Public pools have to be cleaned at night, when no bathers are in the water. One attendant sets the work going, and has to lift the machine in and out of the pool alone. They need a commercial robotic pool cleaner that scrubs the floor, filters the water that it picks up, and finishes a large pool before opening time. The biggest pools have a supply point at the middle of each long side, and the attendant changes over halfway.

The machine lies in chlorinated water at up to 35 °C and dries in the sun. It must sink upright by itself, and its filter must come out for emptying without tools. It runs from the existing poolside supply, which gives 30 V DC at 20 A, and 30 A for five seconds.

We expect to sell 3,000 a year at a middle price, so cost matters, but a breakdown in the season matters more. The maker is a plastics moulder with an assembly shop. Its largest press takes parts up to 500 by 500 mm, and assembly is by hand with ordinary screwdrivers and jigs.

| Need | Target or limit |
|---|---|
| Floor cleaned in one night | 50 by 25 m in 4 hours |
| Reach from a supply point | 30 m |
| Water filtered, filter part full | at least 500 l/min |
| Wet dirt held | 4 kg |
| Size when stowed | at most 950 x 550 x 280 mm |
| Dry mass | at most 25 kg |
| Lifting load, with dirt and draining water | 300 N |
| Rated power | 350 W at 24 V, at the machine |
| Protection | IP68 at 4 m depth |

## Design

**What a night's work asks for**

The floor is 1,250 m². A roller of 102 mm at 45 rpm travels 0.24 m/s. With one 331 mm brush width, a single pass takes 1,250 / (0.331 x 0.24) = 4.4 hours, which is too long before any turn or overlap. Two such widths take 2.2 hours and leave 1.8 for turns and overlap.

The other hard case is the lift. Of the 300 N, the machine itself is about 200 N and the dirt 40 N; the rest is water still running out.

**Two equal bodies instead of one wide one**

One wide body would need a hood and a frame of some 750 mm, and the press stops at 500. I therefore join two bodies. The left one is the right one turned through 180 degrees, so one mould serves both. The largest moulding, half a bumper shell, measures about 422 by 421 mm.

The bodies meet at two centre supports, held by four M5 bolts, and two 10 mm stainless axles run through both. Lifted at the outer sides, each body's 150 N acts 175 mm inside its pivot, which bends the joint with 26 N m. The bolt rows are 55 mm apart, so each lower bolt takes about 240 N, which is little for M5.

**Driving and steering with one motor a side**

Each body drives its own rollers, and a difference of speed steers. A motor inside the roller would save a belt, but a 56 mm gearmotor does not enter a 54 mm bore, and it would need a turning wet housing. It lies in a sealed box above the axles instead. A 15-tooth pulley drives 30 teeth on the front roller, and two toothed tracks carry the motion to the rear.

- **Need:** the machine weighs 11 N in water and the pump jets add about 9 N. Even at a friction of 1, that is 10 N x 51 mm = 0.5 N m a side. The bushes take about 680 N x 0.2 x 5 mm = 0.7 N m.
- **Available:** 2.5 N m at 90 rpm becomes 5 N m at the rollers, four times the need. The rest is for leaves and hair.

The belt carries 100 N in each run, set by an idler on a notched eccentric. A bush in the side cover holds the shaft's end beside the belt. Without it, up to 200 N would hang 53 mm beyond the gearmotor's face.

**Moving water through the filter**

Each body has its own pump, upright in the middle. It draws through two floor slots and a felt bag, and throws the water out at the top, which also presses the machine down. The 81 mm propeller has 32 mm of pitch. At 2,900 rpm it would pass 1.55 m/s x 50 cm² = 465 l/min without slip. I estimate 290 through a part-full bag. The motor gives 0.33 N m; I estimate 0.30 with a clogged bag. Two rings in the outlet grille keep the gaps at its underside within 7.4 mm, which stops the 8.6 mm test finger of a child over three. With the outer ring alone they would be about 9 mm wide, and the finger would reach the propeller. The inner ring takes about 7 % of the open area.

The bag stands on two wire hoops as two pockets, with a valley under the motor box. This gives about 0.18 m² of felt and 2.8 litres. Rubber flaps shut the slots when the pump stops, and a third drains the chamber on lifting. Two quarter-turn latches free each lid by hand.

**Keeping water out and heat moving**

Both motors and the controller share one box in glass-filled PBT. Each shaft passes two lip seals with grease between them. The lid is die-cast aluminium, powder-coated and wetted by the pool. The pump motor's 29 W crosses a gap pad of 0.33 K/W with a 10 K rise, and the gearmotor's 20 W one of 0.28 K/W with 6 K. A plastic lid would shut this path.

**Sinking upright**

The rollers, bumper and hoods flood and drain through holes; trapped air in them would change the trim at every dive. Four foam floats high under the hoods give 11 N each. Without them the machine would weigh 55 N in water, with its lift lower down.

**Carrying 300 N by the handle**

A PVC tube of 45 x 3 mm spans two arms. With free pivots and the load in the middle, it bends with 150 N x 386 mm = 58 N m, or 15 MPa over 3.9 cm³. The arm's inner shell is PP with 30 % glass and carries the load alone; its ASA cover only closes it. I estimate 36 MPa at worst in the arm. Hand knobs clamp the pivots between rubber washers. Folded, the tube rests on one of the bumper's two rubber grips.

**Making 3,000 a year**

- **Injection moulding:** frames and lids in ABS, sunlit covers in ASA, bumpers in PP, wheels and pulleys in acetal. These have 0.6 degrees of draft as a rule and 3 degrees or more where mould halves shut on each other.
- **Rubber:** grips and brushes are pressed, flaps die-cut.
- **Stock:** roller tubes, handle tube, trim floats and foam rings are sawn; axles are sawn and turned.
- **Bought:** gearmotors, pump motors, belts, seals, bushes, sockets and stainless screws.

**Cable and controls**

The 13 mm floating cable is 31 m long and has two 2.5 mm² conductors. At 14.4 A, 62 m of copper drops 14.4 x 0.43 ohm = 6.2 V, which leaves 23.8 V. It plugs into one box, and a link cable feeds the other. A rope takes the pull. Each box holds a board with current limits, a bus link and an accelerometer.

**Assembly and service**

The axles go into the centre supports, then rollers with the inner tracks, then the bodies, bolts and cables. The right side is completed first: hood, outer track, belt, side cover, bumper. The grips slide on its bumper ends while the left hood is off. The left side, handle and filter lids follow. Belts and outer tracks come off behind a side cover. An inner track needs the bodies unbolted, which keeps the joint simple; whether the buyer takes that repair in the season is still to be asked.

**Check against the brief**

- **Floor in 4 hours:** to be tested. One pass takes 2.2 hours, but a 91 mm strip between the bodies is not brushed and must be covered by overlap.
- **Reach:** met; 31 m of cable, drawn tight to a floor 4 m down, ends √(31² - 4²) = 30.7 m from the supply, where 30 m would end at 29.7. The far corner of half a 50 by 25 m pool is 28 m away, so a supply set far back from the edge will not reach it.
- **Flow:** to be tested, through the two-ring outlet grille; estimated 580 l/min.
- **Dirt:** 5.6 litres hold 4 kg if it packs to at least 0.71 kg/l, as wet sand does; drained leaves may not, and must be tried.
- **Stowed size:** met, about 862 x 491 x 244 mm, handle folded.
- **Mass:** about 20 kg by estimate; to be weighed.
- **Lifting load:** to be tested; the tube's 15 MPa is about a third of PVC's strength, but the arm's 36 must first be set against that of its PP when sun-hot, at weld lines and after many lifts.
- **Power:** missed on voltage; 14.4 A x 23.8 V = 343 W, so the cable needs thicker cores to leave 24 V. With both boards at their current limits, 26.4 A, the voltage sags to about 19 V, and the supply allows this for five seconds; that the boards cut back sooner isn't shown and must be settled.
- **IP68 and 35 °C water:** to be tested; each box is to be leak-tested at 0.5 bar, equal to 5 m.
- **Sinking upright:** to be tested, with 11 N of weight left.
- **Emptying without tools:** met.
- **Press:** met.
- **Chlorine and sun:** not shown; acetal, nitrile and the lid's coating at its stainless screws must be aged in both.
- **Breakdowns in the season:** not shown; the lives of motors, seals, belts and tracks must be worked out for nightly use.
- **Cost:** not costed.

Four weak spots remain. The belt's slack run goes loose at 200 N x 11.9 mm = 2.4 N m, just under the gearmotor's rated 2.5, and the current limit allows 3.3, so the limit must fall below 2.4 N m, or the tension rise above 138 N a run, before a jam is tried for jumping teeth. The handle's arms stand about 7 mm beyond the bumper at any angle and can touch a wall first, so the bumper must grow out past them. The outlet grille can pass the finger of a child under three, so the machine may run only in an empty pool. And 9 N of jet against 11 N of weight does not promise wall climbing.

design.py (build123d, millimetres) builds the pieces and their assembly, and ends with product, the parts list, where each made piece names the folder of its shop programs. Its other words: bodies: what moves as one, the first standing still; joins: how the copies of a body hold; joints: a tree, each at 0 in the pose drawn; flexible: thin and springy; stops: copies that meet at the end of a range; couples: gears, screws, belts and cables; rolls: how it runs on the floor; cables: drawn only; order: each copy with the way it comes from, and how far; show: about six seconds of the product at work; along: threaded on before the wire is fixed; limbs: a latch, tab or flap that bends as part of its piece; yearly: how many are made in a year; spec: the ratings, loads, sizes and flows of such a product; drives: what moves each axis; tools: tool points with their payload. Part 1 of 3:

FILE: design.py
"""Twin-body commercial robotic pool cleaner: two pumps, two drives, four brush rollers."""
import functools
import math
from bisect import bisect
from itertools import accumulate

from build123d import *


# ---- Layout: x along the rollers, -y forward. A body's own x points outward from its pump.
WIDTH = 845
BODY_X = 211  # each pump from the middle
AXLE_Y, AXLE_Z = 180, 51
DRAFT, SHUT_OFF = 0.6, 3  # degrees, on all mouldings, and on edges where a mould's halves shut on each other
CORNER_R, ROOT_R = 1.5, 1  # inside corners of mouldings: between walls, and at the roots of ribs and bosses
PILOT = {4.2: 3.3, 3.5: 2.7, 2.9: 2.3}  # holes for thread-forming screws
CLEAR = {4.2: 4.6, 3.5: 3.9, 2.9: 3.3}
SIGNS = (1, -1)

# ---- Chassis: a frame that is open above and below
WALL_X, WALL_Y = 165, 124  # outer faces
ROOM_X, ROOM_Y = 162.6, 121.2  # inner faces, at the lower edge
ROOM_DRAFT, ROOM_R = 0.55, 2.5
SKIRT_Z, KNEE_Z, SHELF_Z, CROWN_Z = 15, 88, 137, 222
WALL = 3
FLARE_Y = 150
TAPE_W, TAPE_T, TAPE_GAP = 9, 3, 2  # foam tape that seals the chamber at hood and lid, squeezed by a third
SHELF_X, SHELF_Y = 132, 196
POSTS = [(s * y, z) for y, z in ((60, 98), (98, 43)) for s in SIGNS]  # the side covers' screws
POST_D, OUTER_POST, INNER_POST, POST_PILOT = 11, 29, 43, 1.5  # each outer post enters its boss in the side cover
HOOD_SCREWS = [(s * 151, t * 78) for s in SIGNS for t in SIGNS]  # reached through the open bottom
HOOD_SEAT_Z, BRACKET_W, BRACKET_T = 198, 12, 4
BOX_SCREWS = [(s * 34, 124) for s in SIGNS]  # behind the side cover
TAB_SCREWS = [(s * 32, 150) for s in SIGNS]  # the box's inner screws, clear of the centre support
DRAIN_Z, DRAIN_SLOTS, DRAIN_BAR = 66, 9, 3  # a flap lets the water out when the robot is lifted
PEGS, PEG_BOSS = [(s * 105, 150) for s in SIGNS], 5  # screws that pin the trim floats
EYE_Z, EYE_L, EYE_H, EYE_SCREW, EYE_PLATE_L = 202, 56, 12, 41, 94
CABLE_Y, CABLE_Z, CABLE_D, LINK_D = 19, 175, 13, 9  # the floating cable, and the link between the bodies
GROMMET_HOLE = 30  # passes a plug; the grommets are slit
SLOT_W, SLOT_PLATE_W = 31.2, 58  # the way up for the drive's nose
SLOT_SCREWS = [(s * 23, 44) for s in SIGNS]
LID_STOPS, LID_STOP_W = [(x, s) for x in (-120, 0, 120) for s in SIGNS], 3

# ---- Hood, outlet and pump
HOOD_X, HOOD_Y, HOOD_H, HOOD_FULL = 170, 174, 89, 2.55  # half sizes, height over the shelf, fullness of the arch
HOOD_CROWN_R, HOOD_EDGE_R, HOOD_WALL = 3600, 10, 2.8
HOOD_ARCH = [(0, 214), (149, 172), (151, SHELF_Z)]  # the edge at each side
HOOD_NOTCH = [(135, SHELF_Z - 1), (138, 164), (150, 171), (161, 176), (175, 178)]  # the outer corners clear the bumper
RELIEF_Z, RELIEF_GAP, RELIEF_R, RELIEF_LEAN = 167, 3, 5, 5  # the inner corners end over the grips; the flank stands so far past a grip's end, and leans so many degrees
PAD_Z, PAD_D = 223, 107
HOOD_VENTS, HOOD_VENT_D = [(s * 63, 0) for s in SIGNS], 3
CAP_D, CAP_H, CAP_FLOOR, CAP_SPIGOT, CAP_RIBS, CAP_BARS = 102, 21, 2.5, 94, 56, 16
CAP_BAR_T, CAP_HUB_R, CAP_RING_R = 1.8, 9.8, 35.5  # at the top of the grille
CAP_INNER_R, CAP_INNER_TOP = 27, 14  # a second ring, just under the dish, keeps the gaps below a child's test finger of 8.6
LUG_D, LUG_ANGLE, CAP_TWIST, DETENT = 100, 22, 30, 0.35
LUG_PLAY, DETENT_Y, TONGUE_L, TONGUE_SLOT = 0.15, 7.2, 8, 1.4  # a slot behind each lug's trailing end makes it a tongue, which carries the ridge and yields to a hand
DUCT_D, DUCT_Z, DUCT_TOP, DUCT_FLANGE_Z, DUCT_EAR_D, DUCT_EAR_T = 84, 194, 216, 208, 14, 2.5
DUCT_SCREWS = [(s * 44, t * 44) for s in SIGNS for t in SIGNS]
IMPELLER_D, IMPELLER_Z, BLADES, BLADE_Z, BLADE_PITCH, BLADE_ANGLE = 81, 190, 3, 15, 32, 78
BLADE_EDGE = 0.8  # each blade thins toward its leading and its trailing edge
FLOAT_L, FLOAT_SECTION = 320, [(86, 136), (145, 136), (145, 183), (120, 198), (86, 208)]  # with all hollows flooded but boxes and handle tube, 11 N of weight is left in water

# ---- Side covers and centre supports
END_R, COVER_LOW, HUMP_Y, HUMP_Z = 37, 25, 117, 145
COVER_WALL, LIP_END = 2.5, 186
COVER_RIM, COVER_LIP, COVER_EDGE_R = 14.5, 42, 6
CENTRE_RIM, CENTRE_LIP, CENTRE_EDGE_R, CENTRE_BOSS = 14, 41.5, 4, 13  # the bosses leave each roller 2 mm of end float
CENTRE_SOCKET = POST_D + 1.6  # 0.9 of room round each inner post takes up the shrinkage of both mouldings
ROPE_EYE_Z, ROPE_D = 157, 8
GUIDE_R, GUIDE_ANGLES, COVER_GUIDE = 28.5, (-55, 0, 55), 15.8  # ribs that keep the tracks on their wheels and off the belts

# ---- Bumper
BUMPER_X, BUMPER_Y, BUMPER_Z, BUMPER_D, BUMPER_R = 405, 192, 161, 37, 70
BUMPER_WALL, BUMPER_RISE, BUMPER_LEDGE, BUMPER_SCOOP = 2.5, 6, 8, 5
BUMPER_MOUNTS = [(BODY_X + s * 71, t * 186) for s in SIGNS for t in SIGNS]
BUMPER_TIES = [(x, t * y) for x, y in ((403, 60), (384, 165)) for t in SIGNS]
BUMPER_VENT, BUMPER_DRAIN = 3.2, 6  # air leaves by a slit in each screw's well, water by holes underneath
BUMPER_DRAINS = [(x, t * y) for x, y in ((120, BUMPER_Y), (BUMPER_X - BUMPER_R, BUMPER_Y), (BUMPER_X, BUMPER_Y - BUMPER_R)) for t in SIGNS]
GRIP_L, GRIP_D, GRIP_END, GRIP_WAVES, GRIP_RIB = 216, 47, 24, 9, 3

# ---- Handle. Rows of the arm, upright: inner x, z, outer x, z, the seam's share of the depth, half width
PIVOT_X, PIVOT_Z, LEAN, SWING = 386, 199, 4.5, 90  # folded flat, it lies on a grip
ARM_ROWS = [(276, 400, 276, 434, 0.55, 19), (302, 400, 302, 447, 0.45, 22), (330, 399, 332, 457, 0.44, 25), (360, 396, 372, 459, 0.48, 28),
            (383, 389, 408, 454, 0.57, 29), (393, 379, 429, 439, 0.69, 28), (398, 365, 431, 404, 0.6, 26), (402, 340, 428, 350, 0.55, 22),
            (404, 300, 424, 298, 0.5, 17), (403, 270, 420, 264, 0.48, 14), (397, 248, 412, 238, 0.48, 12), (389, 231, 403, 221, 0.48, 11), (385, 220, 396, 213, 0.48, 11)]
ARM_WALL, ARM_PULL = 2.5, 35  # the shells part along a line that rises at this angle
ARM_RIB_Y, ARM_RIB_ROOT, ARM_RIB_TIP, ARM_RIB_RISE = 5.6, 3.4, 2.2, 16  # two ribs run from neck to foot, and rise into the cover
ARM_RIB_R = 0.6  # at their roots, a quarter of the wall
ARM_SLEEVE = 11.6, 9.8  # the screws' sleeves are oval, so that they meet the ribs bluntly
ARM_PAD_X, ARM_PAD_L, ARM_PAD_W, ARM_PAD_H = 306, 38, 14, 1.5  # under the head
ARM_SCREWS = [(418, 402), (414, 298), (406, 246)]  # on the seam
INLAY = [(438, 0), (421, 14), (350, 11), (263, 4), (258, 0)]  # height, half width
INLAY_T, INLAY_FLAT = 1.3, 0.7  # the gate lies on a flat at its lower tip, clear of the cover
BAR_Z, BAR_D, BAR_WALL, BAR_L = 417, 45, 3, 500
BAR_CUT = BAR_L - 1.5  # the tube's ends stop in the round corners of the collars' grooves
COLLAR_D, COLLAR_IN, COLLAR_OUT, COLLAR_RIBS, COLLAR_NOSE_D = 51, 30, 18, 8, 38
NECK_D, NECK_L, NECK_WEB, NECK_FLANGE_W, NECK_FLANGE_T = 32, 50, 3.5, 19, 4.5  # an I-beam with round flanges, in the collar and on into the tube
NECK_DISCS, NECK_DISC_T, NECK_SCREW, NECK_SCREW_SEAT = 4, 2.5, 9, 19  # the screw enters from behind, so far from the collar's nose and axis
LUG_T, HUB_D, JOURNAL_D = 4.4, 23, 14
KNOB_D, KNOB_L, KNOB_FLUTES, KNOB_FLOOR, KNOB_NUT_L, KNOB_DIMPLE = 21, 24, 8, 2.5, 18, 5
FRICTION_T, FRICTION_GAP, THRUST_T = 2, 1.6, 2  # a rubber washer on each side of the arm's foot
KNOB_SEAT = LUG_T + FRICTION_GAP + THRUST_T

# ---- Rollers
ROLLER_L, TUBE_D, TUBE_BORE, TUBE_KEYS = 331, 60, 54, 4
RING_D, RING_BORE, RING_SEAT, RING_W, RING_IN = 102, 88, 88.6, 57, 13
MIDDLE_D, MIDDLE_W = 91, 6
BRUSH_L = (ROLLER_L - MIDDLE_W) / 2
BRUSH_D, BRUSH_BORE, BRUSH_FINS, BRUSH_VEES, VEE_SWING = RING_D, 58.4, 12, 5, 3.6  # fins and vees reach the floor
FLANGE_D, FLANGE_T, WHEEL_W, WHEEL_TEETH = 68, 3, 27, 18
SPIGOT_D, SPIGOT_L, SPIGOT_RIBS, SPIGOT_PRESS = 52.4, 30, 8, 0.08  # crush ribs hold each wheel square in its tube
SPIGOT_ROOT = 0.6  # its fillet stays inside the tube's bore
FLOOD_D, FLOOD_R, FLOOD_HOLES, VENT_W, VENT_H = 7, 14.5, 6, 14, 1.5  # the rollers flood through the wheels' faces, and vent behind the flanges
TRACK_PITCH, TRACK_W, TRACK_RIB_PITCH = 10, 26, 15  # T10 teeth inside
TRACK_SHORT = 0.006  # moulded so much short, 55 Shore D, and stretched on: 60 N in each run, against 22 N from the drive
BUSH_L, BUSH_BORE = 9, 10.25  # under its flange
AXLE_D, AXLE_END_D, AXLE_END_L, AXLE_FLOAT = 10, 8, 11.5, 1.5  # end float between the side covers' sockets
AXLE_L = WIDTH - 2 * WALL - AXLE_FLOAT
AXLE_CHAMFER, AXLE_STEP_CHAMFER = 0.8, 0.5

# ---- Drive. The belt is HTD 5M, 9 wide
BELT_PITCH, BELT_W, BELT_X, BELT_BACK, BELT_LAND = 5, 9, 407, 1.17, 0.57
MOTOR_TEETH, ROLLER_TEETH, BELT_TEETH, PULLEY_W = 15, 30, 99, 11.5
MOTOR_Z, IDLER_D, IDLER_FLANGE_D, IDLER_L = 103, 34, 37, 11.3
PIN_Y, PIN_Z, IDLER_PIN, IDLER_PIN_L = 35, 105, 6, 32
IDLER_SEAT, IDLER_PIN_SEAT = 27.5, 12.3  # along its post, from the wall
# The idler runs on an eccentric, whose notched foot is set on a lug: 1.5 mm of belt either way, set to 100 N in each run
THROW, THROW_AT, ECCENTRIC_D, INDEX_D, INDEX_T, INDEX_NOTCHES, INDEX_LUG = 1.8, 30, 12.4, 24, 2.5, 12, 2.4
IDLER_Y, IDLER_Z = PIN_Y - THROW * math.cos(math.radians(THROW_AT)), PIN_Z + THROW * math.sin(math.radians(THROW_AT))
IDLERS = [(s * PIN_Y, PIN_Z) for s in SIGNS]  # the front one is used
GEAR_D, GEAR_L, GEAR_MOTOR_L, GEAR_PCD, GEAR_SHAFT_D, GEAR_SHAFT_L, GEAR_RPM, GEAR_NM = 56, 40, 58, 44, 10, 62, 90, 2.5
GEAR_PEAK_NM = 3.3  # set by the bridge's current limit
PULLEY_HUB_D, PULLEY_FLANGE_T, CROSS_PIN, CROSS_PIN_L, CROSS_PIN_IN = 18.5, 1.3, 3, 18, 21
END_BUSH_X, END_BUSH_L = 417.3, 4  # a bush in the side cover carries the shaft's end, beside the belt
PUMP_D, PUMP_L, PUMP_EAR, PUMP_RPM, PUMP_NM = 72, 90, 30.5, 2900, 0.33

# ---- Sealed motor box
BOX_X, BOX_Y, BOX_Z, BOX_WALL = 152, 45, 68, 3.5
ROOF_BOARD, ROOF_DRIVE, ROOF_PUMP, TURRET_X = 128, 143, 174, 45
BOX_FLANGE_X, BOX_FLANGE_Y, BOX_FLANGE_T, BOX_LID_T = 160, 57, 4.5, 3
LID_SCREWS = [(x, s * 52) for x in range(-150, 151, 50) for s in SIGNS]
TAB_X, TAB_W, TAB_T = -149, 10, 3.5
CORD_D, GROOVE_W, GROOVE_H = 3, 3.9, 2.3
SEAT_X, NOSE_X, NOSE_D = 147.5, 170, 30.5
SEAL_W, DRIVE_SEAL_D, DRIVE_SEAL_X, PUMP_SEAL_D, PUMP_SEAL_Z = 7, 24, 153.5, 19, 187  # the shoulders that each shaft's two seals stop on; grease lies between the seals
GAP_PAD_T, GAP_PAD_GAP, DIE_DRAFT = 2, 1.6, 2  # soft pads lead the motors' heat into the lid
SADDLE_X, SADDLE_L, SADDLE_W, PEDESTAL_R, PEDESTAL_BACK = 78, 50, 36, (15, 33), -8
PORT_X, PORT_D = -128, 20  # two sealed sockets in each roof
BOARD_X, BOARD_Z, BOARD_L, BOARD_W, BOARD_T = -82, 106, 72, 78, 1.6
BOARD_HOLES = [(s * 32, t * 35) for s in SIGNS for t in SIGNS]
SOCKETS = {"supply": (-27, -18), "link": (-27, 18), "bus": (-28, 0), "pump": (29, -20), "drive": (29, 18), "encoder": (30, 0)}  # on the board
COOLER_AT, COOLER_W, COOLER_L, COOLER_R = (19.5, -3.5), 12, 24, 4  # a patch of the board without parts, between pump switch and bridge; a post of the lid cools it
BOARD_PAD_T, BOARD_PAD_GAP = 3, 2.2  # thicker than the motors' pads, since the board yields
GUARD_X, GUARD_Y, GUARD_Z, GUARD_TOP, GUARD_WALL = 146, 61, 54, 118, 2.2
GUARD_SCREWS = [(s * 126, t * 28) for s in SIGNS for t in SIGNS]

# ---- Bottom lid and filter
BAG_X, BAG_Y, BAG_T, BAG_VALLEY_Z, BAG_GAP, BAG_SLANT, BAG_R, BAG_SEAM = 149.5, 113, 0.8, 48, 66, 9, 8, 6
LID_X, LID_Y = ROOM_X - TAPE_GAP - BAG_T, ROOM_Y - TAPE_GAP - BAG_T
LID_Z, LID_T, LID_R, HEM_Z, LID_RIB_Z = 24, 3, 3, 37, 45
LID_PLAY, LID_LUGS = 0.4, (60, 80)  # lugs on its edges centre the lid in the chassis
INTAKE_X, INTAKE_Y, INTAKE_L, INTAKE_W, SEAT_H = 60, 89, 120, 22, 6
FLAP_L, FLAP_Y, FLAP_T, FLAP_SCREW_Y, FLAP_SCREWS = 132, (64, 104), 1.5, 69, (-50, 0, 50)
FLAP_CORNER, FLAP_HOLE = 4, 3.2
LATCH_X, LATCH_Y, LATCH_R, LATCH_W, LATCH_T, LATCH_TAIL, LATCH_TURN = 140, 45, 26.5, 20, 3.6, 17, 90
HOOK_R, HOOK_H, LATCH_WINDOW, SILL_X = 24.3, 1, 28, LATCH_X + LATCH_R  # the nose passes through the wall, and hooks behind a ridge on the sill
LEAF_L, LEAF_W, LEAF_T, LEAF_BEND, PIP_R, PIP_H = 23, 12, 2.2, 3.5, 37, 1  # a sprung tail, whose pip clicks into a dent at each stop
HOOP_X, HOOP_Y, HOOP_Z, HOOP_D, HOOP_R = 140, 90, 128, 4, 20
BOB_L, BOB_D, BOB_NECK_D, BOB_NECK_L, TIE_W = 112, 40, 19.5, 3.5, 2.5  # floats; a tie round each neck clamps them on the cable


# ======== Shapes that many pieces share
def slope(degrees):
    return math.tan(math.radians(degrees))


def peg(d, start, end, draft=DRAFT):
    """A round boss or core pin, d across at its start, that narrows toward its end."""
    way = Vector(end) - Vector(start)
    plane = Plane(start, z_dir=way)
    if not draft:
        return Solid.make_cylinder(d / 2, way.length, plane)
    return Solid.make_cone(d / 2, d / 2 - way.length * slope(draft), way.length, plane)


def upright(d, spots, z0, z1, draft=DRAFT):
    return [peg(d, (x, y, z0), (x, y, z1), draft) for x, y in spots]


def across(d, spots, x0, x1, draft=DRAFT):
    return [peg(d, (x0, y, z), (x1, y, z), draft) for y, z in spots]


def drawn(sketch, z0, z1, draft=DRAFT):
    """An outline at z0, drawn to z1 with draft."""
    face, way = sketch.face(), (0, 0, abs(z1 - z0))
    solid = Solid.extrude_taper(face, way, draft) if draft else Solid.extrude(face, way)
    return Pos(0, 0, z0) * (solid if (solid.center().Z > 0) == (z1 > z0) else solid.mirror(Plane.XY))


def slab(length, width, z0, z1, r=0, at=(0, 0), draft=DRAFT, turn=0):
    """A rib, pad or pocket with draft."""
    with BuildSketch() as outline:
        with Locations(at):
            RectangleRounded(length, width, r, rotation=turn) if r else Rectangle(length, width, rotation=turn)
    return drawn(outline.sketch, z0, z1, draft)


def hexagon(across_flats, z0, z1):
    with BuildSketch() as outline:
        RegularPolygon(across_flats / 2, 6, major_radius=False)
    return drawn(outline.sketch, z0, z1, 0)


def flatted(d, flat, z0, z1, draft=0):
    """A shaft's end with a flat toward +y, or the bore for it."""
    with BuildSketch() as outline:
        Circle(d / 2)
        with Locations((0, flat)):
            Rectangle(d, d, mode=Mode.SUBTRACT)
    return drawn(outline.sketch, z0, z1, draft)


def sector(r0, r1, angle, z0, z1, turn=0):
    """A part of a ring, centred on the direction turn."""
    face = Face(Wire.make_polygon([(r0, 0, z0), (r1, 0, z0), (r1, 0, z1), (r0, 0, z1)]))
    return Rot(0, 0, turn - angle / 2) * Solid.revolve(face, angle, Axis.Z)


def turned(points):
    """A solid of revolution about z, from (radius, z) corners; a third number rounds that corner."""
    face = Face(Wire.make_polygon([(r, 0, z) for r, z, *_ in points]))
    for r, z, radius in (point for point in points if len(point) == 3):
        face = face.fillet_2d(radius, [face.vertices().sort_by_distance((r, 0, z))[0]])
    return Solid.revolve(face, 360, Axis.Z)


def inside_corners(part):
    """The edges in which two faces meet in a sharp hollow."""
    sides = {}
    for face in part.faces():
        for edge in face.edges():
            sides.setdefault(edge, []).append((edge % 0.5, face.normal_at(edge @ 0.5)))
    return ShapeList(edge for edge, ((way, first), *others) in sides.items() if any(first.cross(second).dot(way) < -0.7 for _, second in others))


def even(rows, count):
    """Rows at even steps, on curves that pass through the given ones and never overshoot them."""
    steps = [math.dist(a[:4], b[:4]) for a, b in zip(rows, rows[1:])]
    rates = [[(v - u) / h for u, v in zip(a, b)] for a, b, h in zip(rows, rows[1:], steps)]
    slopes = [rates[0], *([2 * p * q / (p + q) if p * q > 0 else 0 for p, q in zip(a, b)] for a, b in zip(rates, rates[1:])), rates[-1]]
    out = []
    for i in range(count):
        s, k = i * sum(steps) / (count - 1), 0
        while k < len(steps) - 1 and s > steps[k]:
            s, k = s - steps[k], k + 1
        t, h = s / steps[k], steps[k]
        out.append([(1 + 2 * t) * (1 - t) ** 2 * a + t * (1 - t) ** 2 * h * p + t * t * (3 - 2 * t) * b + t * t * (t - 1) * h * q
                    for a, b, p, q in zip(rows[k], rows[k + 1], slopes[k], slopes[k + 1])])
    return out


def arch(half, high, n, lean, base=0.0):
    """A half section in the YZ plane. n: 2 is an ellipse, 4 nearly square; its flanks lean in by lean degrees."""
    lean = min(slope(lean) * abs(high), 0.6 * half)
    turns = [k * math.pi / 400 for k in range(401)]
    rise = [math.sin(t) ** (2 / n) if 0 < k < 400 else 0 for k, t in enumerate(turns)]
    fine = [Vector(0, (half - lean * r) * math.copysign(abs(math.cos(t)) ** (2 / n), math.cos(t)), base + high * r) for t, r in zip(turns, rise)]
    run = [0, *accumulate((b - a).length for a, b in zip(fine, fine[1:]))]
    spots = [(bisect(run, s := run[-1] * k / 12) - 1, s) for k in range(1, 12)]
    points = [fine[0], *(fine[i] + (fine[i + 1] - fine[i]) * ((s - run[i]) / (run[i + 1] - run[i])) for i, s in spots), fine[-1]]
    ways = [Vector(0, -lean, way * high).normalized() * (run[-1] / 12) for way in (1, -1)]
    return Wire([Edge.make_spline(points, ways, parameters=list(range(13)), scale=False), Edge.make_line(fine[-1], fine[0])])


ALONG_X = Plane.YZ.location  # a piece's z along +x, its x along +y
AGAINST_X = Rot(0, 0, 180) * ALONG_X
DOWN = Rot(180, 0, 0)


# ======== Body
def room_x(z):
    """The side walls' inner faces at a height."""
    return ROOM_X - (z - SKIRT_Z) * slope(ROOM_DRAFT)


def chassis_outside():
    knee = WALL_Y + (KNEE_Z - SKIRT_Z) * slope(DRAFT)
    with BuildPart() as outside:
        with BuildSketch(Plane.YZ) as section:
            with BuildLine():
                half = [(WALL_Y, SKIRT_Z), (knee, KNEE_Z), (FLARE_Y, SHELF_Z - WALL), (HOOD_Y, SHELF_Z - WALL), (HOOD_Y, SHELF_Z), (FLARE_Y + 1, SHELF_Z), (FLARE_Y, CROWN_Z)]
                Polyline(*[(-y, z) for y, z in half[::-1]], *half, close=True)
            make_face()
            fillet([v for v in section.vertices() if abs(v.X) < HOOD_Y - 1 and KNEE_Z + 1 < v.Y < SHELF_Z + 1], CORNER_R)  # the shelves' roots
        extrude(amount=WALL_X, both=True)
        add(dome(HOOD_WALL + TAPE_GAP) + slab(WIDTH, WIDTH, 0, SHELF_Z + 5, draft=0), mode=Mode.INTERSECT)  # the rim follows the hood
    return outside.part


def gussets(mounts):
    """Ribs under the bumper's screws, for lifting by the grips."""
    x, y = mounts[0]
    with BuildPart() as ribs:
        with BuildSketch(Plane.YZ):
            half = [(WALL_Y - 1, KNEE_Z), (y, SHELF_Z - 13), (y, SHELF_Z - 1)]
            Polygon(*half, *[(-u, z) for u, z in half[::-1]], align=None)
        extrude(amount=WALL_X, both=True)
        add(Compound([slab(2.6, 2 * SHELF_Y, SHELF_Z - 1, KNEE_Z, at=(s * x, 0), draft=0.5) for s in SIGNS]), mode=Mode.INTERSECT)
    return ribs.part


def flap_seat(z0, z1):
    """The raised frame and screw bosses under a flap; the origin lies on the middle screw."""
    return [slab(INTAKE_L + 5, INTAKE_W + 5, z0, z1, 5, (0, INTAKE_Y - FLAP_SCREW_Y)), slab(FLAP_L - 20, 1.8, z0, z1), *upright(6.8, FLAP_HOLES, z0, z1)]


FLAP_HOLES = [(x, 0) for x in FLAP_SCREWS]
DRAIN = Pos(-WALL_X, 0, DRAIN_Z) * AGAINST_X * Rot(0, 0, 180)  # its flap hangs down


def chassis_room():
    """The filter chamber."""
    return slab(2 * ROOM_X, 2 * ROOM_Y, SKIRT_Z, CROWN_Z + 2, ROOM_R, draft=ROOM_DRAFT)


def chassis_flares():
    """The room over each roller, under the hood; it runs in over the lid's stops."""
    knee, high = room_x(KNEE_Z) - ROOM_X + ROOM_Y, CROWN_Z + 3 - KNEE_Z
    with BuildPart() as flare:
        with BuildSketch(Plane.YZ):
            Polygon((knee - 5, KNEE_Z), (knee, KNEE_Z), (FLARE_Y - 2.5, SHELF_Z), (FLARE_Y - 1.5, KNEE_Z + high), (knee - 5 - high * slope(SHUT_OFF), KNEE_Z + high), align=None)
        extrude(amount=WALL_X, both=True)
        add(slab(2 * (room_x(KNEE_Z) + high * slope(ROOM_DRAFT)), 4 * HOOD_Y, KNEE_Z + high, KNEE_Z, draft=ROOM_DRAFT), mode=Mode.INTERSECT)
        fillet([e for e in flare.edges() if e.center().Y > knee and abs(e.center().X) > 1 and e.center().Z < CROWN_Z], CORNER_R)
    return [flare.part, Rot(0, 0, 180) * flare.part]


def latch_window(inside):
    """It runs on to the side that the latch opens to; a round ridge stands on its sill."""
    sill, top = LID_Z - LATCH_T - HOOK_H - 0.15, LID_Z + 0.3
    with BuildPart() as window:
        add(slab(LATCH_WINDOW, top - sill, inside, SILL_X, at=(LATCH_Y + 2, (top + sill) / 2), draft=0))
        add(peg(10, (LATCH_Y, sill, LATCH_X + HOOK_R - 5.5), (LATCH_Y, sill + HOOK_H, LATCH_X + HOOK_R - 5.5), 0), mode=Mode.SUBTRACT)
    return window.part


def make_chassis():
    inside, pivot = ROOM_X - 5, PIVOT_X - BODY_X
    mounts = [(x - BODY_X, y) for x, y in BUMPER_MOUNTS]
    slot = (INTAKE_L + DRAIN_BAR) / DRAIN_SLOTS
    with BuildPart() as chassis:
        # walls, with the shelves that carry the bumper, and ribs that the lid pinches the bag's hem against
        add([chassis_outside(), gussets(mounts), *[slab(2 * SHELF_X, 30, SHELF_Z - WALL, SHELF_Z, 4, (0, s * (SHELF_Y - 15)), 0) for s in SIGNS]])
        fillet(inside_corners(chassis.part).filter_by(lambda edge: abs(edge.center().X) < SHELF_X - 1 and abs(edge.center().Y) < mounts[0][1] - 1), ROOT_R)
        add(chassis_room(), mode=Mode.SUBTRACT)
        add([slab(LID_STOP_W, 6, KNEE_Z, HEM_Z + BAG_T - 0.1, at=(x, s * (ROOM_Y - 2)), draft=0.55) for x, s in LID_STOPS])
        fillet(inside_corners(chassis.part).filter_by(lambda edge: HEM_Z + 1 < edge.center().Z < KNEE_Z - 1), ROOT_R)
        add(chassis_flares(), mode=Mode.SUBTRACT)
        add(upright(8, mounts, SHELF_Z - 1, SHELF_Z - 14))
        add(upright(PILOT[3.5] + 0.15, mounts, SHELF_Z - 14, SHELF_Z), mode=Mode.SUBTRACT)
        # ribbed posts for the side cover, the idler and the tie bolts; the drain's seat and the pivot's hub
        add(across(POST_D, POSTS, WALL_X, WALL_X + OUTER_POST) + [ALONG_X * slab(26, 2.4, WALL_X, WALL_X + OUTER_POST - 8, at=spot) for spot in POSTS])
        add(across(13, IDLERS, WALL_X, WALL_X + IDLER_SEAT) + [ALONG_X * slab(INDEX_LUG + 0.6, INDEX_D / 2, WALL_X, WALL_X + IDLER_SEAT, at=(y, z - INDEX_D / 4)) for y, z in IDLERS])
        add(across(POST_D + 1.5, POSTS, -WALL_X, -WALL_X - INNER_POST) + [AGAINST_X * slab(26, 2.6, WALL_X, WALL_X + INNER_POST - 10, at=spot) for spot in POSTS])
        add([DRAIN * part for part in flap_seat(0, SEAT_H)] + across(HUB_D + 1, [(0, PIVOT_Z)], WALL_X, pivot - FRICTION_GAP))
        fillet(inside_corners(chassis.part).filter_by(lambda edge: abs(edge.center().X) > WALL_X - 0.1), ROOT_R)
        # brackets for the hood's screws
        add([slab(18, BRACKET_W, HOOD_SEAT_Z, HOOD_SEAT_Z - BRACKET_T, at=(x + math.copysign(3, x), y)) for x, y in HOOD_SCREWS])
        add([slab(20.6, BRACKET_W + 1, CROWN_Z, HOOD_SEAT_Z, at=spot) for spot in HOOD_SCREWS], mode=Mode.SUBTRACT)  # draft over the brackets
        add(upright(CLEAR[4.2], HOOD_SCREWS, HOOD_SEAT_Z - BRACKET_T, HOOD_SEAT_Z, 0), mode=Mode.SUBTRACT)
        # outer side: the idler's seat, the handle's pivot and the drive's slot
        add([ALONG_X * slab(INDEX_LUG, 2.4, WALL_X + IDLER_SEAT, WALL_X + IDLER_SEAT + INDEX_T - 0.3, at=(y, z - INDEX_D / 2 + 1.5)) for y, z in IDLERS])  # the eccentric's lug
        add(across(IDLER_PIN + 0.15, IDLERS, WALL_X + IDLER_SEAT, WALL_X + IDLER_PIN_SEAT, 0) + across(IDLER_PIN + 1.2, IDLERS, WALL_X + IDLER_SEAT, WALL_X + IDLER_SEAT - 0.6, 45), mode=Mode.SUBTRACT)
        add(across(HUB_D - 5.6, [(0, PIVOT_Z)], pivot, WALL_X + 1), mode=Mode.SUBTRACT)
        add(across(JOURNAL_D, [(0, PIVOT_Z)], WALL_X, pivot + LUG_T, 0))
        add(Pos(0, 0, PIVOT_Z) * ALONG_X * flatted(JOURNAL_D - 0.4, JOURNAL_D - 1.8, pivot + LUG_T, pivot + KNOB_SEAT - 0.6))  # keys the thrust washer
        add(across(PILOT[4.2] + 0.2, POSTS, WALL_X + OUTER_POST, WALL_X) + across(IDLER_PIN - 1.2, IDLERS, WALL_X + IDLER_PIN_SEAT, WALL_X), mode=Mode.SUBTRACT)
        add(ALONG_X * slab(6.4, 6.4, inside, pivot + KNOB_SEAT, at=(0, PIVOT_Z), draft=0), mode=Mode.SUBTRACT)  # square neck of a DIN 603 M6 bolt
        add(across(SLOT_W, [(0, MOTOR_Z)], inside, WALL_X, 0) + across(CLEAR[3.5], SLOT_SCREWS, inside, WALL_X, 0), mode=Mode.SUBTRACT)
        add([ALONG_X * slab(SLOT_W, MOTOR_Z, inside, WALL_X, at=(0, MOTOR_Z / 2), draft=0), *across(CLEAR[4.2], BOX_SCREWS, WALL_X, inside, 0)], mode=Mode.SUBTRACT)
        # inner side: the drain, and holes for the tie bolts, the eye and the cables
        add([DRAIN * slab(slot - DRAIN_BAR, INTAKE_W, SEAT_H, -4, 2.5, (slot * (k - DRAIN_SLOTS // 2), INTAKE_Y - FLAP_SCREW_Y)) for k in range(DRAIN_SLOTS)], mode=Mode.SUBTRACT)
        add([DRAIN * hole for hole in upright(PILOT[2.9] + 0.1, FLAP_HOLES, SEAT_H, -4)] + across(CLEAR[4.2], TAB_SCREWS, -WALL_X, -inside, 0), mode=Mode.SUBTRACT)
        add(across(6.3, POSTS, -WALL_X - INNER_POST, -inside), mode=Mode.SUBTRACT)
        add(AGAINST_X * slab(EYE_L + 0.4, EYE_H + 0.4, inside, WALL_X, EYE_H / 2, (0, EYE_Z), 0), mode=Mode.SUBTRACT)
        add(across(CLEAR[3.5], [(s * EYE_SCREW, EYE_Z) for s in SIGNS], -WALL_X, -inside, 0), mode=Mode.SUBTRACT)
        add(across(GROMMET_HOLE, [(s * CABLE_Y, CABLE_Z) for s in SIGNS], -WALL_X, -inside, 0), mode=Mode.SUBTRACT)
        for s, side in zip(SIGNS, (ALONG_X, AGAINST_X)):
            add(across(9, PEGS, s * WALL_X, s * (WALL_X + PEG_BOSS)))
            add(across(PILOT[4.2] + 0.1, PEGS, s * (WALL_X + PEG_BOSS), s * inside), mode=Mode.SUBTRACT)
            add(side * slab(LATCH_WINDOW + 12, LID_Z + 3 - SKIRT_Z, WALL_X, SILL_X, at=(LATCH_Y + 2, (LID_Z + 3 + SKIRT_Z) / 2), draft=0))
            add(side * latch_window(inside), mode=Mode.SUBTRACT)
    return chassis.part


def make_slot_plate():
    """Closes the slot under the drive's nose; z = 0 is the wall's outer face."""
    with BuildPart() as plate:
        add(slab(SLOT_W - 0.4, MOTOR_Z - SKIRT_Z - 6, -2.4, 0, at=(0, (MOTOR_Z + SKIRT_Z - 6) / 2), draft=0))
        add(upright(SLOT_W, [(0, MOTOR_Z)], -3, 1, 0), mode=Mode.SUBTRACT)
        add(slab(SLOT_PLATE_W, 32, 0, 2, 5, (0, SLOT_SCREWS[0][1]), 0))
        add(upright(7.5, SLOT_SCREWS, 2, 12))
        add(upright(PILOT[3.5] + 0.1, SLOT_SCREWS, 12, 0), mode=Mode.SUBTRACT)
    return plate.part


def make_eye_plate():
    """The white oval in each inner wall; z = 0 is the wall's inner face."""
    screws = [(s * EYE_SCREW, 0) for s in SIGNS]
    with BuildPart() as plate:
        add(slab(EYE_PLATE_L, EYE_H + 4, -2, 0, 5, draft=0))
        add(slab(EYE_L, EYE_H, 0, 5, EYE_H / 2 - 0.1))
        add([slab(EYE_L - 4.4, EYE_H - 4.4, -2, 2.2, EYE_H / 2 - 2.3), slab(EYE_L - 6, EYE_H - 6, 5, 4.4, EYE_H / 2 - 3.1, draft=0)], mode=Mode.SUBTRACT)
        add(upright(7.5, screws, -2, -10.5))
        add(upright(PILOT[3.5] + 0.1, screws, -10.5, 0), mode=Mode.SUBTRACT)
    return plate.part


def vault(inset):
    """An arch from front to rear, slightly crowned across."""
    profile = Face(Pos(0, 0, SHELF_Z) * arch(HOOD_Y - inset, HOOD_H - inset + 2, HOOD_FULL, 3, -2))
    pole = Axis((0, 0, SHELF_Z + HOOD_H - HOOD_CROWN_R), (0, 1, 0))
    return Solid.revolve(profile.rotate(pole, -4), 8, pole)


@functools.cache
def dome(inset):
    """The hood's body: the vault, cut to its width, with round edges."""
    with BuildPart() as body:
        add(vault(inset))
        add(slab(2 * (HOOD_X - inset) + 2.5, 4 * HOOD_Y, SHELF_Z - 20, SHELF_Z + 2 * HOOD_H, draft=0.8), mode=Mode.INTERSECT)
        fillet([e for e in body.edges() if e.length > 2.2 * HOOD_Y], HOOD_EDGE_R - inset)
    return body.part


def hood_opening(lift=0.0):
    """What lies under the hood's edge."""
    (_, top), (y1, z1), (y2, z2) = [(y + lift, z + lift) for y, z in HOOD_ARCH]
    with BuildPart() as opening:
        with BuildSketch(Plane.YZ):
            with BuildLine():
                ThreePointArc((-y1, z1), (0, top), (y1, z1))
                half = [(y1, z1), (y2, z2), (2 * HOOD_Y, z2), (2 * HOOD_Y, SHELF_Z - 60)]
                Polyline(*half, *[(-y, z) for y, z in half[::-1]])
            make_face()
        extrude(amount=2 * HOOD_X, both=True)
        with BuildSketch(Plane.XZ) as corners:
            notch = [(x - lift, z + lift) for x, z in HOOD_NOTCH]
            Polygon((2 * HOOD_X, notch[0][1]), (2 * HOOD_X, notch[-1][1]), *notch[::-1], align=None)
            # the relief for the grips is open below, so that the hood drops over them
            end, low, high = GRIP_L / 2 + RELIEF_GAP - BODY_X + lift, notch[0][1], RELIEF_Z + lift
            Polygon((-2 * HOOD_X, low), (end + (high - low) * slope(RELIEF_LEAN), low), (end, high), (-2 * HOOD_X, high), align=None)
            fillet(corners.vertices().sort_by_distance((end, high))[0], RELIEF_R + lift)
        extrude(amount=2 * HOOD_Y, both=True)
    return opening.part


def detents(z, play=0.0):
    """The ridge on each of the cap's lugs, and the dents that they click into."""
    with BuildPart() as ridge:
        with BuildSketch(Plane.YZ.offset(CAP_SPIGOT / 2 - 1)):
            half = [(1.55 + play, z - LUG_PLAY), (0.4 + play, z + DETENT + play)]
            Polygon(*[(DETENT_Y + y, h) for y, h in half], *[(DETENT_Y - y, h) for y, h in half[::-1]], align=None)
        extrude(amount=(LUG_D - CAP_SPIGOT) / 2 + 0.1 + 5 * play)
    return [ridge.part, Rot(0, 0, 180) * ridge.part]


def make_hood():
    top = SHELF_Z + HOOD_H
    with BuildPart() as bosses:
        add(upright(10, HOOD_SCREWS, top, HOOD_SEAT_Z) + upright(8, DUCT_SCREWS, top, DUCT_FLANGE_Z + DUCT_EAR_T))
        add(upright(PAD_D + 6, [(0, 0)], top, PAD_Z - WALL))
        add(dome(HOOD_WALL / 2), mode=Mode.INTERSECT)
    with BuildPart() as hood:
        add(dome(0))
        add(dome(HOOD_WALL), mode=Mode.SUBTRACT)
        add(hood_opening(), mode=Mode.SUBTRACT)
        add(bosses.part)
        add(upright(PILOT[4.2] + 0.1, HOOD_SCREWS, HOOD_SEAT_Z, HOOD_SEAT_Z + 14) + upright(PILOT[3.5] + 0.1, DUCT_SCREWS, DUCT_FLANGE_Z, DUCT_FLANGE_Z + 13.8), mode=Mode.SUBTRACT)
        # the cap's seat, with two notches for its lugs
        add(upright(PAD_D + 0.5, [(0, 0)], top + 1, PAD_Z, 3), mode=Mode.SUBTRACT)
        add(upright(CAP_SPIGOT + 0.5, [(0, 0)], PAD_Z - WALL, PAD_Z, 0), mode=Mode.SUBTRACT)
        add([sector(CAP_SPIGOT / 2 - 1, LUG_D / 2 + 0.4, LUG_ANGLE + 2, PAD_Z - WALL, PAD_Z, turn + CAP_TWIST) for turn in (0, 180)], mode=Mode.SUBTRACT)
        add(detents(PAD_Z - WALL, 0.1), mode=Mode.SUBTRACT)
        add(upright(HOOD_VENT_D, HOOD_VENTS, top + 1, PAD_Z - 2 * WALL), mode=Mode.SUBTRACT)
    return hood.part


def make_hood_tape():
    """Stuck inside the hood, all round over the chassis's rim."""
    with BuildPart() as tape:
        add(dome(HOOD_WALL))
        add([dome(HOOD_WALL + TAPE_T), vault(8)], mode=Mode.SUBTRACT)
        add(slab(WIDTH, 2 * FLARE_Y + 4, SHELF_Z, 2 * CROWN_Z, draft=0), mode=Mode.INTERSECT)
        add(slab(2 * WALL_X - 14, 2 * FLARE_Y - 9, SHELF_Z, 2 * CROWN_Z, draft=0), mode=Mode.SUBTRACT)
    return tape.part


def make_outlet_cap():
    """Twist-lock grille; z = 0 is its seat."""
    r, spigot, floor, bar = CAP_D / 2 - 1, CAP_SPIGOT / 2, CAP_FLOOR, CAP_BAR_T / 2
    with BuildSketch() as gaps:  # between two swept bars, inside and outside the outer ring
        with BuildLine():
            ThreePointArc((6, bar), (27, 4 + bar), (r - 2, bar))
            Line((r - 2, bar), (r, 12))
            ends = [point.rotate(Axis.Z, 360 / CAP_BARS) for point in (Vector(r - 2, -bar), Vector(27, 4 - bar), Vector(6, -bar))]
            Line((r, 12), ends[0])
            ThreePointArc(*ends)
            Line(ends[2], (6, bar))
        make_face()
        Circle(r - 3.2, mode=Mode.INTERSECT)
        Circle(CAP_HUB_R, mode=Mode.SUBTRACT)
        add(Face(Wire.make_circle(CAP_RING_R + bar), [Wire.make_circle(CAP_RING_R - bar)]), mode=Mode.SUBTRACT)
        fillet([v for v in gaps.vertices() if math.hypot(v.X, v.Y) > CAP_HUB_R + 1], ROOT_R + 0.2)
        fillet([v for v in gaps.vertices() if math.hypot(v.X, v.Y) < CAP_HUB_R + 1], ROOT_R - 0.2)
    with BuildPart() as slot:
        add(turned([(spigot - 1.05, -6.5), (spigot - 0.95 + TONGUE_SLOT, -6.5), (spigot - 1.05 + TONGUE_SLOT, 0), (spigot - 0.95, 0)]))
        add(slab(CAP_D / 2, TONGUE_L + 4, -6.5, 0, at=(spigot, DETENT_Y + 2 - TONGUE_L / 2)), mode=Mode.INTERSECT)
    with BuildPart() as cap:
        add(turned([(spigot - 2.8, -6.5), (spigot - 0.1, -6.5), (spigot, 0), (r + 1, 0), (r + 1, 2), (r, 2), (r - 0.5, CAP_H - 1), (r - 1.5, CAP_H), (r - 3, CAP_H),
                    (r - 3.03, CAP_H - 2.2), (10, 11), (0, 11), (0, 8.5), (6.9, 8.5, ROOT_R), (7, floor), (spigot - 3, floor)]))  # dished
        with PolarLocations(0, CAP_BARS):
            add([drawn(gap, CAP_H, floor) for gap in gaps.faces()], mode=Mode.SUBTRACT)
        add(turned([(CAP_INNER_R - bar - 0.2, floor), (CAP_INNER_R + bar + 0.2, floor), (CAP_INNER_R + bar + 0.07, CAP_INNER_TOP), (CAP_INNER_R - bar - 0.07, CAP_INNER_TOP)]))
        with PolarLocations(r - 0.7, CAP_RIBS):
            add(peg(3.2, (0, 0, 0), (0, 0, CAP_H - 2.5), 1.2))
        add([sector(spigot - 1, LUG_D / 2, LUG_ANGLE, -6.5, -WALL - LUG_PLAY, turn) for turn in (0, 180)])
        add(detents(-WALL))
        add([slot.part, Rot(0, 0, 180) * slot.part], mode=Mode.SUBTRACT)
    return cap.part


def make_outlet_duct():
    """The impeller's shroud, with a bell mouth; z = 0 is the underside of its ears."""
    r, low, high = DUCT_D / 2, DUCT_Z - DUCT_FLANGE_Z, DUCT_TOP - DUCT_FLANGE_Z
    with BuildPart() as duct:
        with BuildSketch():
            Circle(r + 5)
            for turn in (45, -45):
                SlotCenterToCenter(2 * math.hypot(*DUCT_SCREWS[0]), DUCT_EAR_D, rotation=turn)
            Circle(r + 1, mode=Mode.SUBTRACT)
        extrude(amount=DUCT_EAR_T)
        add(turned([(r + 2, low), (r + 3, low), (r + 3.2, 0), (r + 2.8, DUCT_EAR_T), (r + 2.6, high), (r + 0.2, high), (r, DUCT_EAR_T / 2), (r + 0.3, low + 4)]))
        add(upright(CLEAR[3.5], DUCT_SCREWS, 0, DUCT_EAR_T, 0), mode=Mode.SUBTRACT)
    return duct.part


def make_trim_float():
    """Closed-cell foam; its origin lies on the hole that the two pegs enter."""
    with BuildPart() as block:
        with BuildSketch():
            Polygon(*[(y - PEGS[0][0], z - PEGS[0][1]) for y, z in FLOAT_SECTION], align=None)
            Circle(2, mode=Mode.SUBTRACT)
        extrude(amount=FLOAT_L / 2, both=True)
    return block.part


def side_outline(inset):
    """Side cover and centre support, about the middle between the axles."""
    top, low = END_R - inset, COVER_LOW - AXLE_Z + inset
    with BuildSketch() as outline:
        with Locations((AXLE_Y, 0), (-AXLE_Y, 0)):
            Circle(top)
        with Locations((0, (top + low) / 2)):
            Rectangle(2 * AXLE_Y, top - low)
        with BuildLine():
            ThreePointArc((inset * 0.4 - HUMP_Y, top), (0, HUMP_Z - AXLE_Z - inset), (HUMP_Y - inset * 0.4, top))
            Line((HUMP_Y - inset * 0.4, top), (inset * 0.4 - HUMP_Y, top))
        make_face()
        fillet([v for v in outline.vertices() if abs(v.X) < AXLE_Y - 1 and v.Y < top + 1], 8 + inset)
    return outline.sketch


def lip_room(rim, lip):
    return slab(2 * LIP_END, 2 * HUMP_Z, -rim, -lip, at=(0, HUMP_Z + END_R - 12), draft=SHUT_OFF)


def side_shell(rim, lip, edge, guide):
    """A shallow tray whose upper edge runs on as a lip over the track; z = 0 is its face."""
    with BuildPart() as hollow:
        add(drawn(side_outline(COVER_WALL), -lip, -WALL))
        fillet(hollow.faces().sort_by(Axis.Z)[-1].edges(), edge - COVER_WALL)
    with BuildPart() as shell:
        add(drawn(side_outline(0), -lip, 0))
        fillet(shell.faces().sort_by(Axis.Z)[-1].edges(), edge)
        add(hollow.part, mode=Mode.SUBTRACT)
        add(slab(WIDTH, WIDTH, -rim, 1, draft=0) + lip_room(rim, lip), mode=Mode.INTERSECT)
        add([Rot(0, 0, end) * Pos(AXLE_Y, 0) * Rot(0, 0, turn) * slab(7, 1.8, -2.5, -guide, at=(GUIDE_R + 3.5, 0)) for end in (0, 180) for turn in GUIDE_ANGLES])
    return shell.part


POST_SPOTS = [(y, z - AXLE_Z) for y, z in POSTS]
AXLE_SPOTS = [(s * AXLE_Y, 0) for s in SIGNS]
COVER_SEAT = WIDTH / 2 - BODY_X - WALL_X - OUTER_POST


def make_side_cover():
    pins, post = [(y, z - AXLE_Z) for y, z in IDLERS], BODY_X + WALL_X - WIDTH / 2
    mouth, shaft, seat = post + IDLER_SEAT + INDEX_T + IDLER_L + 0.7, [(0, MOTOR_Z - AXLE_Z)], END_BUSH_X - WIDTH / 2
    with BuildPart() as cover:
        add(side_shell(COVER_RIM, COVER_LIP, COVER_EDGE_R, COVER_GUIDE))
        add(upright(19, pins, -1, mouth))  # sockets that carry the idler pin's outer end, and keep the eccentric on its lug
        add(upright(18, shaft, -1, seat) + upright(13.6, POST_SPOTS, -1, -COVER_SEAT - POST_PILOT) + upright(16, AXLE_SPOTS, -1, -COVER_RIM))
        fillet(inside_corners(cover.part).filter_by(lambda edge: edge.is_closed), ROOT_R)
        add(upright(IDLER_PIN + 0.3, pins, mouth, post + IDLER_PIN_SEAT + IDLER_PIN_L + 0.3, 0) + upright(IDLER_PIN + 1, pins, mouth, mouth + 0.4, 45), mode=Mode.SUBTRACT)
        add(upright(12, shaft, seat, seat + END_BUSH_L, 0) + upright(12.8, shaft, seat, seat + 0.5, 45), mode=Mode.SUBTRACT)  # seat of a 10 x 12 bush
        add(upright(POST_D, POST_SPOTS, -COVER_SEAT - POST_PILOT, -COVER_SEAT, 9), mode=Mode.SUBTRACT)
        add(upright(8.8, POST_SPOTS, 0, WALL - COVER_SEAT) + upright(CLEAR[4.2], POST_SPOTS, 0, -COVER_SEAT, 0), mode=Mode.SUBTRACT)
        add(upright(AXLE_END_D + 0.2, AXLE_SPOTS, -COVER_RIM, -WALL, 0), mode=Mode.SUBTRACT)
        add([peg(AXLE_END_D + 1.6, (y, 0, -COVER_RIM), (y, 0, 1 - COVER_RIM), 45) for y, _ in AXLE_SPOTS], mode=Mode.SUBTRACT)
    return cover.part

def make_centre_support():
    eye = (0, ROPE_EYE_Z - AXLE_Z)
    with BuildPart() as support:
        add(side_shell(CENTRE_RIM, CENTRE_LIP, CENTRE_EDGE_R, CENTRE_RIM))
        add(upright(CENTRE_SOCKET + 4.4, POST_SPOTS, -1, -9) + upright(17, AXLE_SPOTS, -1, -CENTRE_BOSS))
        fillet(inside_corners(support.part).filter_by(lambda edge: edge.is_closed), ROOT_R)
        add(upright(CENTRE_SOCKET, POST_SPOTS, -9, -WALL) + upright(5.5, POST_SPOTS, 0, -WALL, 0), mode=Mode.SUBTRACT)
        add(upright(AXLE_D + 0.2, AXLE_SPOTS, 0, -CENTRE_RIM - 1, 0), mode=Mode.SUBTRACT)
        add(slab(26, 36, -WALL, 0, 12, (0, eye[1] - 5), 0))  # the rope's eye
        add(upright(ROPE_D + 3, [eye], 0, -WALL, 0), mode=Mode.SUBTRACT)
    return support.part


# ======== Bumper: two halves, each an upper and a lower shell, joined inside the grips
def bump(at, half):
    return math.cos(math.pi / 2 * at / half) ** 2 if abs(at) < half else 0.0


def bumper_height(y):
    """The seam rises over the side cover's hump."""
    return BUMPER_RISE * bump(y, BUMPER_Y - BUMPER_R)


def bumper_station(s):
    """Place, outward direction and extra inner width, s along the bumper from the middle of its side."""
    side, corner = BUMPER_Y - BUMPER_R, BUMPER_R * math.pi / 2
    turn = min(max(abs(s) - side, 0), corner) / BUMPER_R
    x = BUMPER_X - BUMPER_R * (1 - math.cos(turn)) - max(abs(s) - side - corner, 0)
    y = math.copysign(min(abs(s), side) + BUMPER_R * math.sin(turn), s)
    extra = BUMPER_LEDGE * bump(s, side) - BUMPER_SCOOP * bump(x - BODY_X, 60)
    return Vector(x, y, bumper_height(y)), Vector(math.cos(turn), math.copysign(math.sin(turn), s), 0), extra


@functools.cache
def bumper_body(side, inset=0.0, beyond=1, count=61):
    """With an inset, the room in it, which runs on beyond its ends."""
    half = BUMPER_Y + BUMPER_X - BUMPER_R * (2 - math.pi / 2) - GRIP_RIB / 2 + beyond * bool(inset)
    sections = []
    for k in range(count):
        at, out, extra = bumper_station(half * (2 * k / (count - 1) - 1))
        plane = Plane(at - out * extra / 2, x_dir=out.cross(Vector(0, 0, 1)), z_dir=(0, 0, 1))
        past = 1 if inset else -0.04
        sections.append(plane * arch((BUMPER_D + extra) / 2 - inset, side * (BUMPER_D / 2 - inset + past), 2.05, 1.5, -side * past))
    return Solid.make_loft(sections)


def bumper_slit(x, y):
    """The vent in a screw's well; it narrows upward."""
    return Pos(x, y, bumper_height(y)) * Rot(0, 0, math.copysign(90, y)) * slab(5, BUMPER_VENT, 0, BUMPER_D / 2, at=(5.1, 0), draft=SHUT_OFF)


def bumper_shell(side, d):
    """A shell with its screw bosses, which are slit in the upper one; z = 0 is the seam at the front."""
    with BuildPart() as bosses:
        for x, y in BUMPER_MOUNTS + BUMPER_TIES:
            add(upright(d, [(x, y)], side * BUMPER_D, bumper_height(y)))
            if side > 0:
                add(bumper_slit(x, y), mode=Mode.SUBTRACT)
        add(bumper_body(side, BUMPER_WALL / 2), mode=Mode.INTERSECT)
    with BuildPart() as shell:
        add(bumper_body(side))
        add(bumper_body(side, BUMPER_WALL), mode=Mode.SUBTRACT)
        add(bosses.part)
    return shell.part


def make_bumper_top():
    with BuildPart() as top:
        add(bumper_shell(1, 12))
        for x, y in BUMPER_MOUNTS + BUMPER_TIES:
            add(upright(7.7, [(x, y)], BUMPER_D, bumper_height(y) + WALL) + upright(CLEAR[3.5], [(x, y)], -1, BUMPER_D, 0), mode=Mode.SUBTRACT)
    return top.part


def make_bumper_bottom():
    foot = SHELF_Z - BUMPER_Z
    with BuildPart() as bottom:
        add(bumper_shell(-1, 9))
        add(upright(9.6, BUMPER_MOUNTS, 1.6 - BUMPER_D / 2 + 1, foot))
        add(upright(CLEAR[3.5] + 0.5, BUMPER_MOUNTS, 0, foot), mode=Mode.SUBTRACT)
        add([peg(PILOT[3.5] + 0.1, (x, y, bumper_height(y)), (x, y, bumper_height(y) - 14)) for x, y in BUMPER_TIES], mode=Mode.SUBTRACT)
        add(upright(BUMPER_DRAIN, BUMPER_DRAINS, foot, -BUMPER_D / 4), mode=Mode.SUBTRACT)
    return bottom.part


def make_grip():
    """Stretched over the joint of the bumper's halves, with a rib between their ends."""
    r, half, bore = GRIP_D / 2, GRIP_L / 2, BUMPER_D / 2 - 0.2
    wave = (GRIP_L - 2 * GRIP_END) / GRIP_WAVES
    with BuildPart() as grip:
        with BuildSketch(Plane.XZ):
            with BuildLine():
                for s in SIGNS:
                    Polyline((bore - 4, 0), (bore - 4, s * GRIP_RIB / 2), (bore, s * GRIP_RIB / 2), (bore, s * half), (r - 2, s * half), (r, s * (half - 2)), (r, s * (half - GRIP_END + 2)), (r - 1, s * (half - GRIP_END)))
                for k in range(GRIP_WAVES):  # finger hollows
                    z = GRIP_END - half + k * wave
                    ThreePointArc((r - 1, z), (r - 3, z + wave / 2), (r - 1, z + wave))
            make_face()
        revolve(axis=Axis.Z)
    return grip.part


# ======== Handle. The arm's origin is the pivot, on the inner face of its foot
ARM_WAY = Vector(math.cos(math.radians(ARM_PULL)), 0, math.sin(math.radians(ARM_PULL)))


def arm_point(x, z, y=0):
    return Vector(x - PIVOT_X, y, z - PIVOT_Z)


def arm_stations():
    """Plane on the seam, depths inside and outside it, and half width."""
    for xi, zi, xo, zo, share, half in even(ARM_ROWS, 30):
        inner, way = arm_point(xi, zi), arm_point(xo, zo) - arm_point(xi, zi)
        yield Plane(inner + way * share, x_dir=Vector(0, 1, 0).cross(way), z_dir=way), way.length * share, way.length * (1 - share), half


@functools.cache
def arm_body(side, inset=0.0, past=1):
    """The outer (1) or inner (-1) half of an arm. With an inset, the room in it: open at the ends of the cover, shut in the arm."""
    stations, sections = list(arm_stations()), []
    past = past if inset else -0.04
    for k, (plane, inner, outer, half) in enumerate(stations):
        if inset and k in (0, len(stations) - 1):
            plane = Plane(plane.origin + plane.x_dir * (1 if k else -1) * (0.6 if side > 0 else -inset), x_dir=plane.x_dir, z_dir=plane.z_dir)
        high, n, lean = (outer, 2.8, 14) if side > 0 else (inner, 3.2, 6)
        sections.append(plane * arch(half - inset, side * (high - inset + past), n, lean, -side * past))
    return Solid.make_loft(sections)


def arm_pegs(d, start, end, draft=DRAFT):
    return [peg(d, arm_point(*at) + ARM_WAY * start, arm_point(*at) + ARM_WAY * end, draft) for at in ARM_SCREWS]


ARM_SEAT = -3.5  # the cover's bosses reach so far across the seam


def arm_ribs():
    """Two ribs, from the floor of the arm up into the cover; they run out at the foot."""
    ribs, stations = [], list(arm_stations())
    for s in SIGNS:
        sections = []
        for k, (plane, inner, outer, _) in enumerate(stations, 1):
            edges = [(ARM_RIB_ROOT, -inner), (ARM_RIB_TIP, min(outer, ARM_RIB_RISE, 4 * (len(stations) - k) - 1))]
            corners = [(0, s * ARM_RIB_Y + way * thick / 2, z) for way in SIGNS for thick, z in edges[::way]]
            sections.append(plane * Wire.make_polygon(corners))
        blank = Solid.make_loft(sections)
        ribs += [blank & arm_body(-1, ARM_WALL / 2), blank & arm_body(1, ARM_WALL + 0.8, 1.5)]
    return ribs


NECK_ROOT, NECK_MOUTH = ARM_ROWS[0][0] - PIVOT_X, BAR_L / 2 + COLLAR_OUT - PIVOT_X
NECK = Pos(NECK_MOUTH, 0, BAR_Z - PIVOT_Z) * AGAINST_X  # z runs from the collar's nose into the tube


def neck_pockets():
    """They core out the round end of the neck from within the arm, between and beside the ribs; their roofs rise along the line of draw."""
    deep, inner, outer = NECK_ROOT + ARM_WALL + 0.1 - NECK_MOUTH, ARM_RIB_Y - ARM_RIB_ROOT / 2, ARM_RIB_Y + ARM_RIB_ROOT / 2
    pockets = []
    for walls in ([(-inner, -13, 8.6), (inner, -13, 8.6)], [(outer, -11.3, 7), (12.4, -5, 2)], [(-12.4, -5, 2), (-outer, -11.3, 7)]):  # y, floor and roof about the axis
        ends = []
        for run in (0, deep):
            corners = [(y + way * run * slope(1), z) for (y, low, high), way in zip(walls, (-1, 1)) for z in (low, high + run * slope(ARM_PULL + 1))[::way]]
            ends.append(Wire.make_polygon([(NECK_MOUTH + run, y, BAR_Z - PIVOT_Z + z) for y, z in corners]))
        pockets.append(Solid.make_loft(ends, ruled=True))
    return pockets


def arm_neck():
    """Round where it shows; in the collar, an I-beam with discs and a boss for the screw."""
    r, step = NECK_D / 2, (NECK_L - NECK_DISC_T) / (NECK_DISCS - 1)
    with BuildPart() as neck:
        with BuildSketch():
            Polygon(*[(s * x, t * y) for s in SIGNS for t in (s, -s) for x, y in ((NECK_WEB / 2, r - NECK_FLANGE_T - 0.2), (NECK_FLANGE_W / 2, r - NECK_FLANGE_T), (NECK_FLANGE_W / 2, r + 2))[::-s * t]], align=None)
        extrude(amount=NECK_L)
        add([Pos(0, 0, NECK_DISC_T / 2 + k * step) * Rot(0, 90, 0) * slab(NECK_DISC_T, NECK_D + 8, 0, s * r, draft=0.5) for k in range(NECK_DISCS) for s in SIGNS])
        add([peg(7.5, (0, 0, NECK_SCREW), (s * r, 0, NECK_SCREW)) for s in SIGNS])
        fillet(inside_corners(neck.part).filter_by(lambda edge: 1 < edge.center().Z < NECK_L - 1), ROOT_R)
        add(turned([(0, 0), (r, 0), (r - (NECK_L - 1) * slope(DRAFT), NECK_L - 1), (r - 1.3, NECK_L), (0, NECK_L)]), mode=Mode.INTERSECT)
        add([peg(PILOT[3.5] + 0.15, (s * r, 0, NECK_SCREW), (0, 0, NECK_SCREW)) for s in SIGNS], mode=Mode.SUBTRACT)
        add(upright(NECK_D, [(0, 0)], NECK_DISC_T / 2, NECK_MOUTH - NECK_ROOT, 0))
    return NECK * neck.part


def moulded_arm():
    with BuildPart() as sleeves:
        for at in ARM_SCREWS:
            for run in (-60, ARM_SEAT):
                with BuildSketch(Plane(arm_point(*at) + ARM_WAY * run, x_dir=(0, 1, 0), z_dir=ARM_WAY)):
                    Ellipse(*(size / 2 + (ARM_SEAT - run) * slope(DRAFT) for size in ARM_SLEEVE))
            loft(ruled=True)
        add(arm_body(-1, ARM_WALL / 2), mode=Mode.INTERSECT)
    with BuildPart() as arm:
        add(arm_body(-1))
        under = ARM_ROWS[1][1] - PIVOT_Z
        add(slab(ARM_PAD_L + 12, ARM_PAD_W + 12, under + 3, under - ARM_PAD_H, 9, (ARM_PAD_X - PIVOT_X, 0), 58))
        add(arm_body(-1, ARM_WALL), mode=Mode.SUBTRACT)
        add([sleeves.part, arm_neck()])
        add(neck_pockets(), mode=Mode.SUBTRACT)
        add(arm_ribs())
        fillet(inside_corners(arm.part).filter_by(lambda edge: edge.length > 40 and edge.center().X > NECK_ROOT + 5), ARM_RIB_R)
        add(arm_pegs(7, -60, ARM_SEAT - 2) + arm_pegs(CLEAR[2.9], -10, 0, 0), mode=Mode.SUBTRACT)
        # the foot
        add(across(HUB_D, [(0, 0)], 0, LUG_T, 0))
        add(ALONG_X * slab(19, 19, 0, LUG_T, at=(0, 11), draft=0))
    return arm.part


ARM_HOLE = JOURNAL_D + 0.25


def make_arm():
    with BuildPart() as arm:
        add(moulded_arm())
        add(across(ARM_HOLE, [(0, 0)], -1, LUG_T + 1, 0), mode=Mode.SUBTRACT)
    return arm.part


def inlay_prism(grow=0.0):
    """The inlay's outline, drawn along the line on which the shells part."""
    line = [(z, 431 - max(404 - z, 0) * 0.08, w) for z, w in INLAY]
    plane = Plane(arm_point(431, 404), x_dir=(0, 1, 0), z_dir=ARM_WAY)
    half = [(w + grow * bool(w), plane.to_local_coords(arm_point(x, z + grow * (not w) * (1 if z > 400 else -1))).Y) for z, x, w in line]
    with BuildPart() as prism:
        with BuildSketch(plane):
            with BuildLine():
                other = [(-u, v) for u, v in half]
                for points in ((other[1], half[0], half[1]), half[1:4], (half[3], half[4], other[3]), other[3:0:-1]):
                    ThreePointArc(*points)
            make_face()
            if not grow:
                with Locations(half[-1]):
                    Rectangle(10, 2 * INLAY_FLAT, mode=Mode.SUBTRACT)
        extrude(amount=140, both=True)
    return prism.part
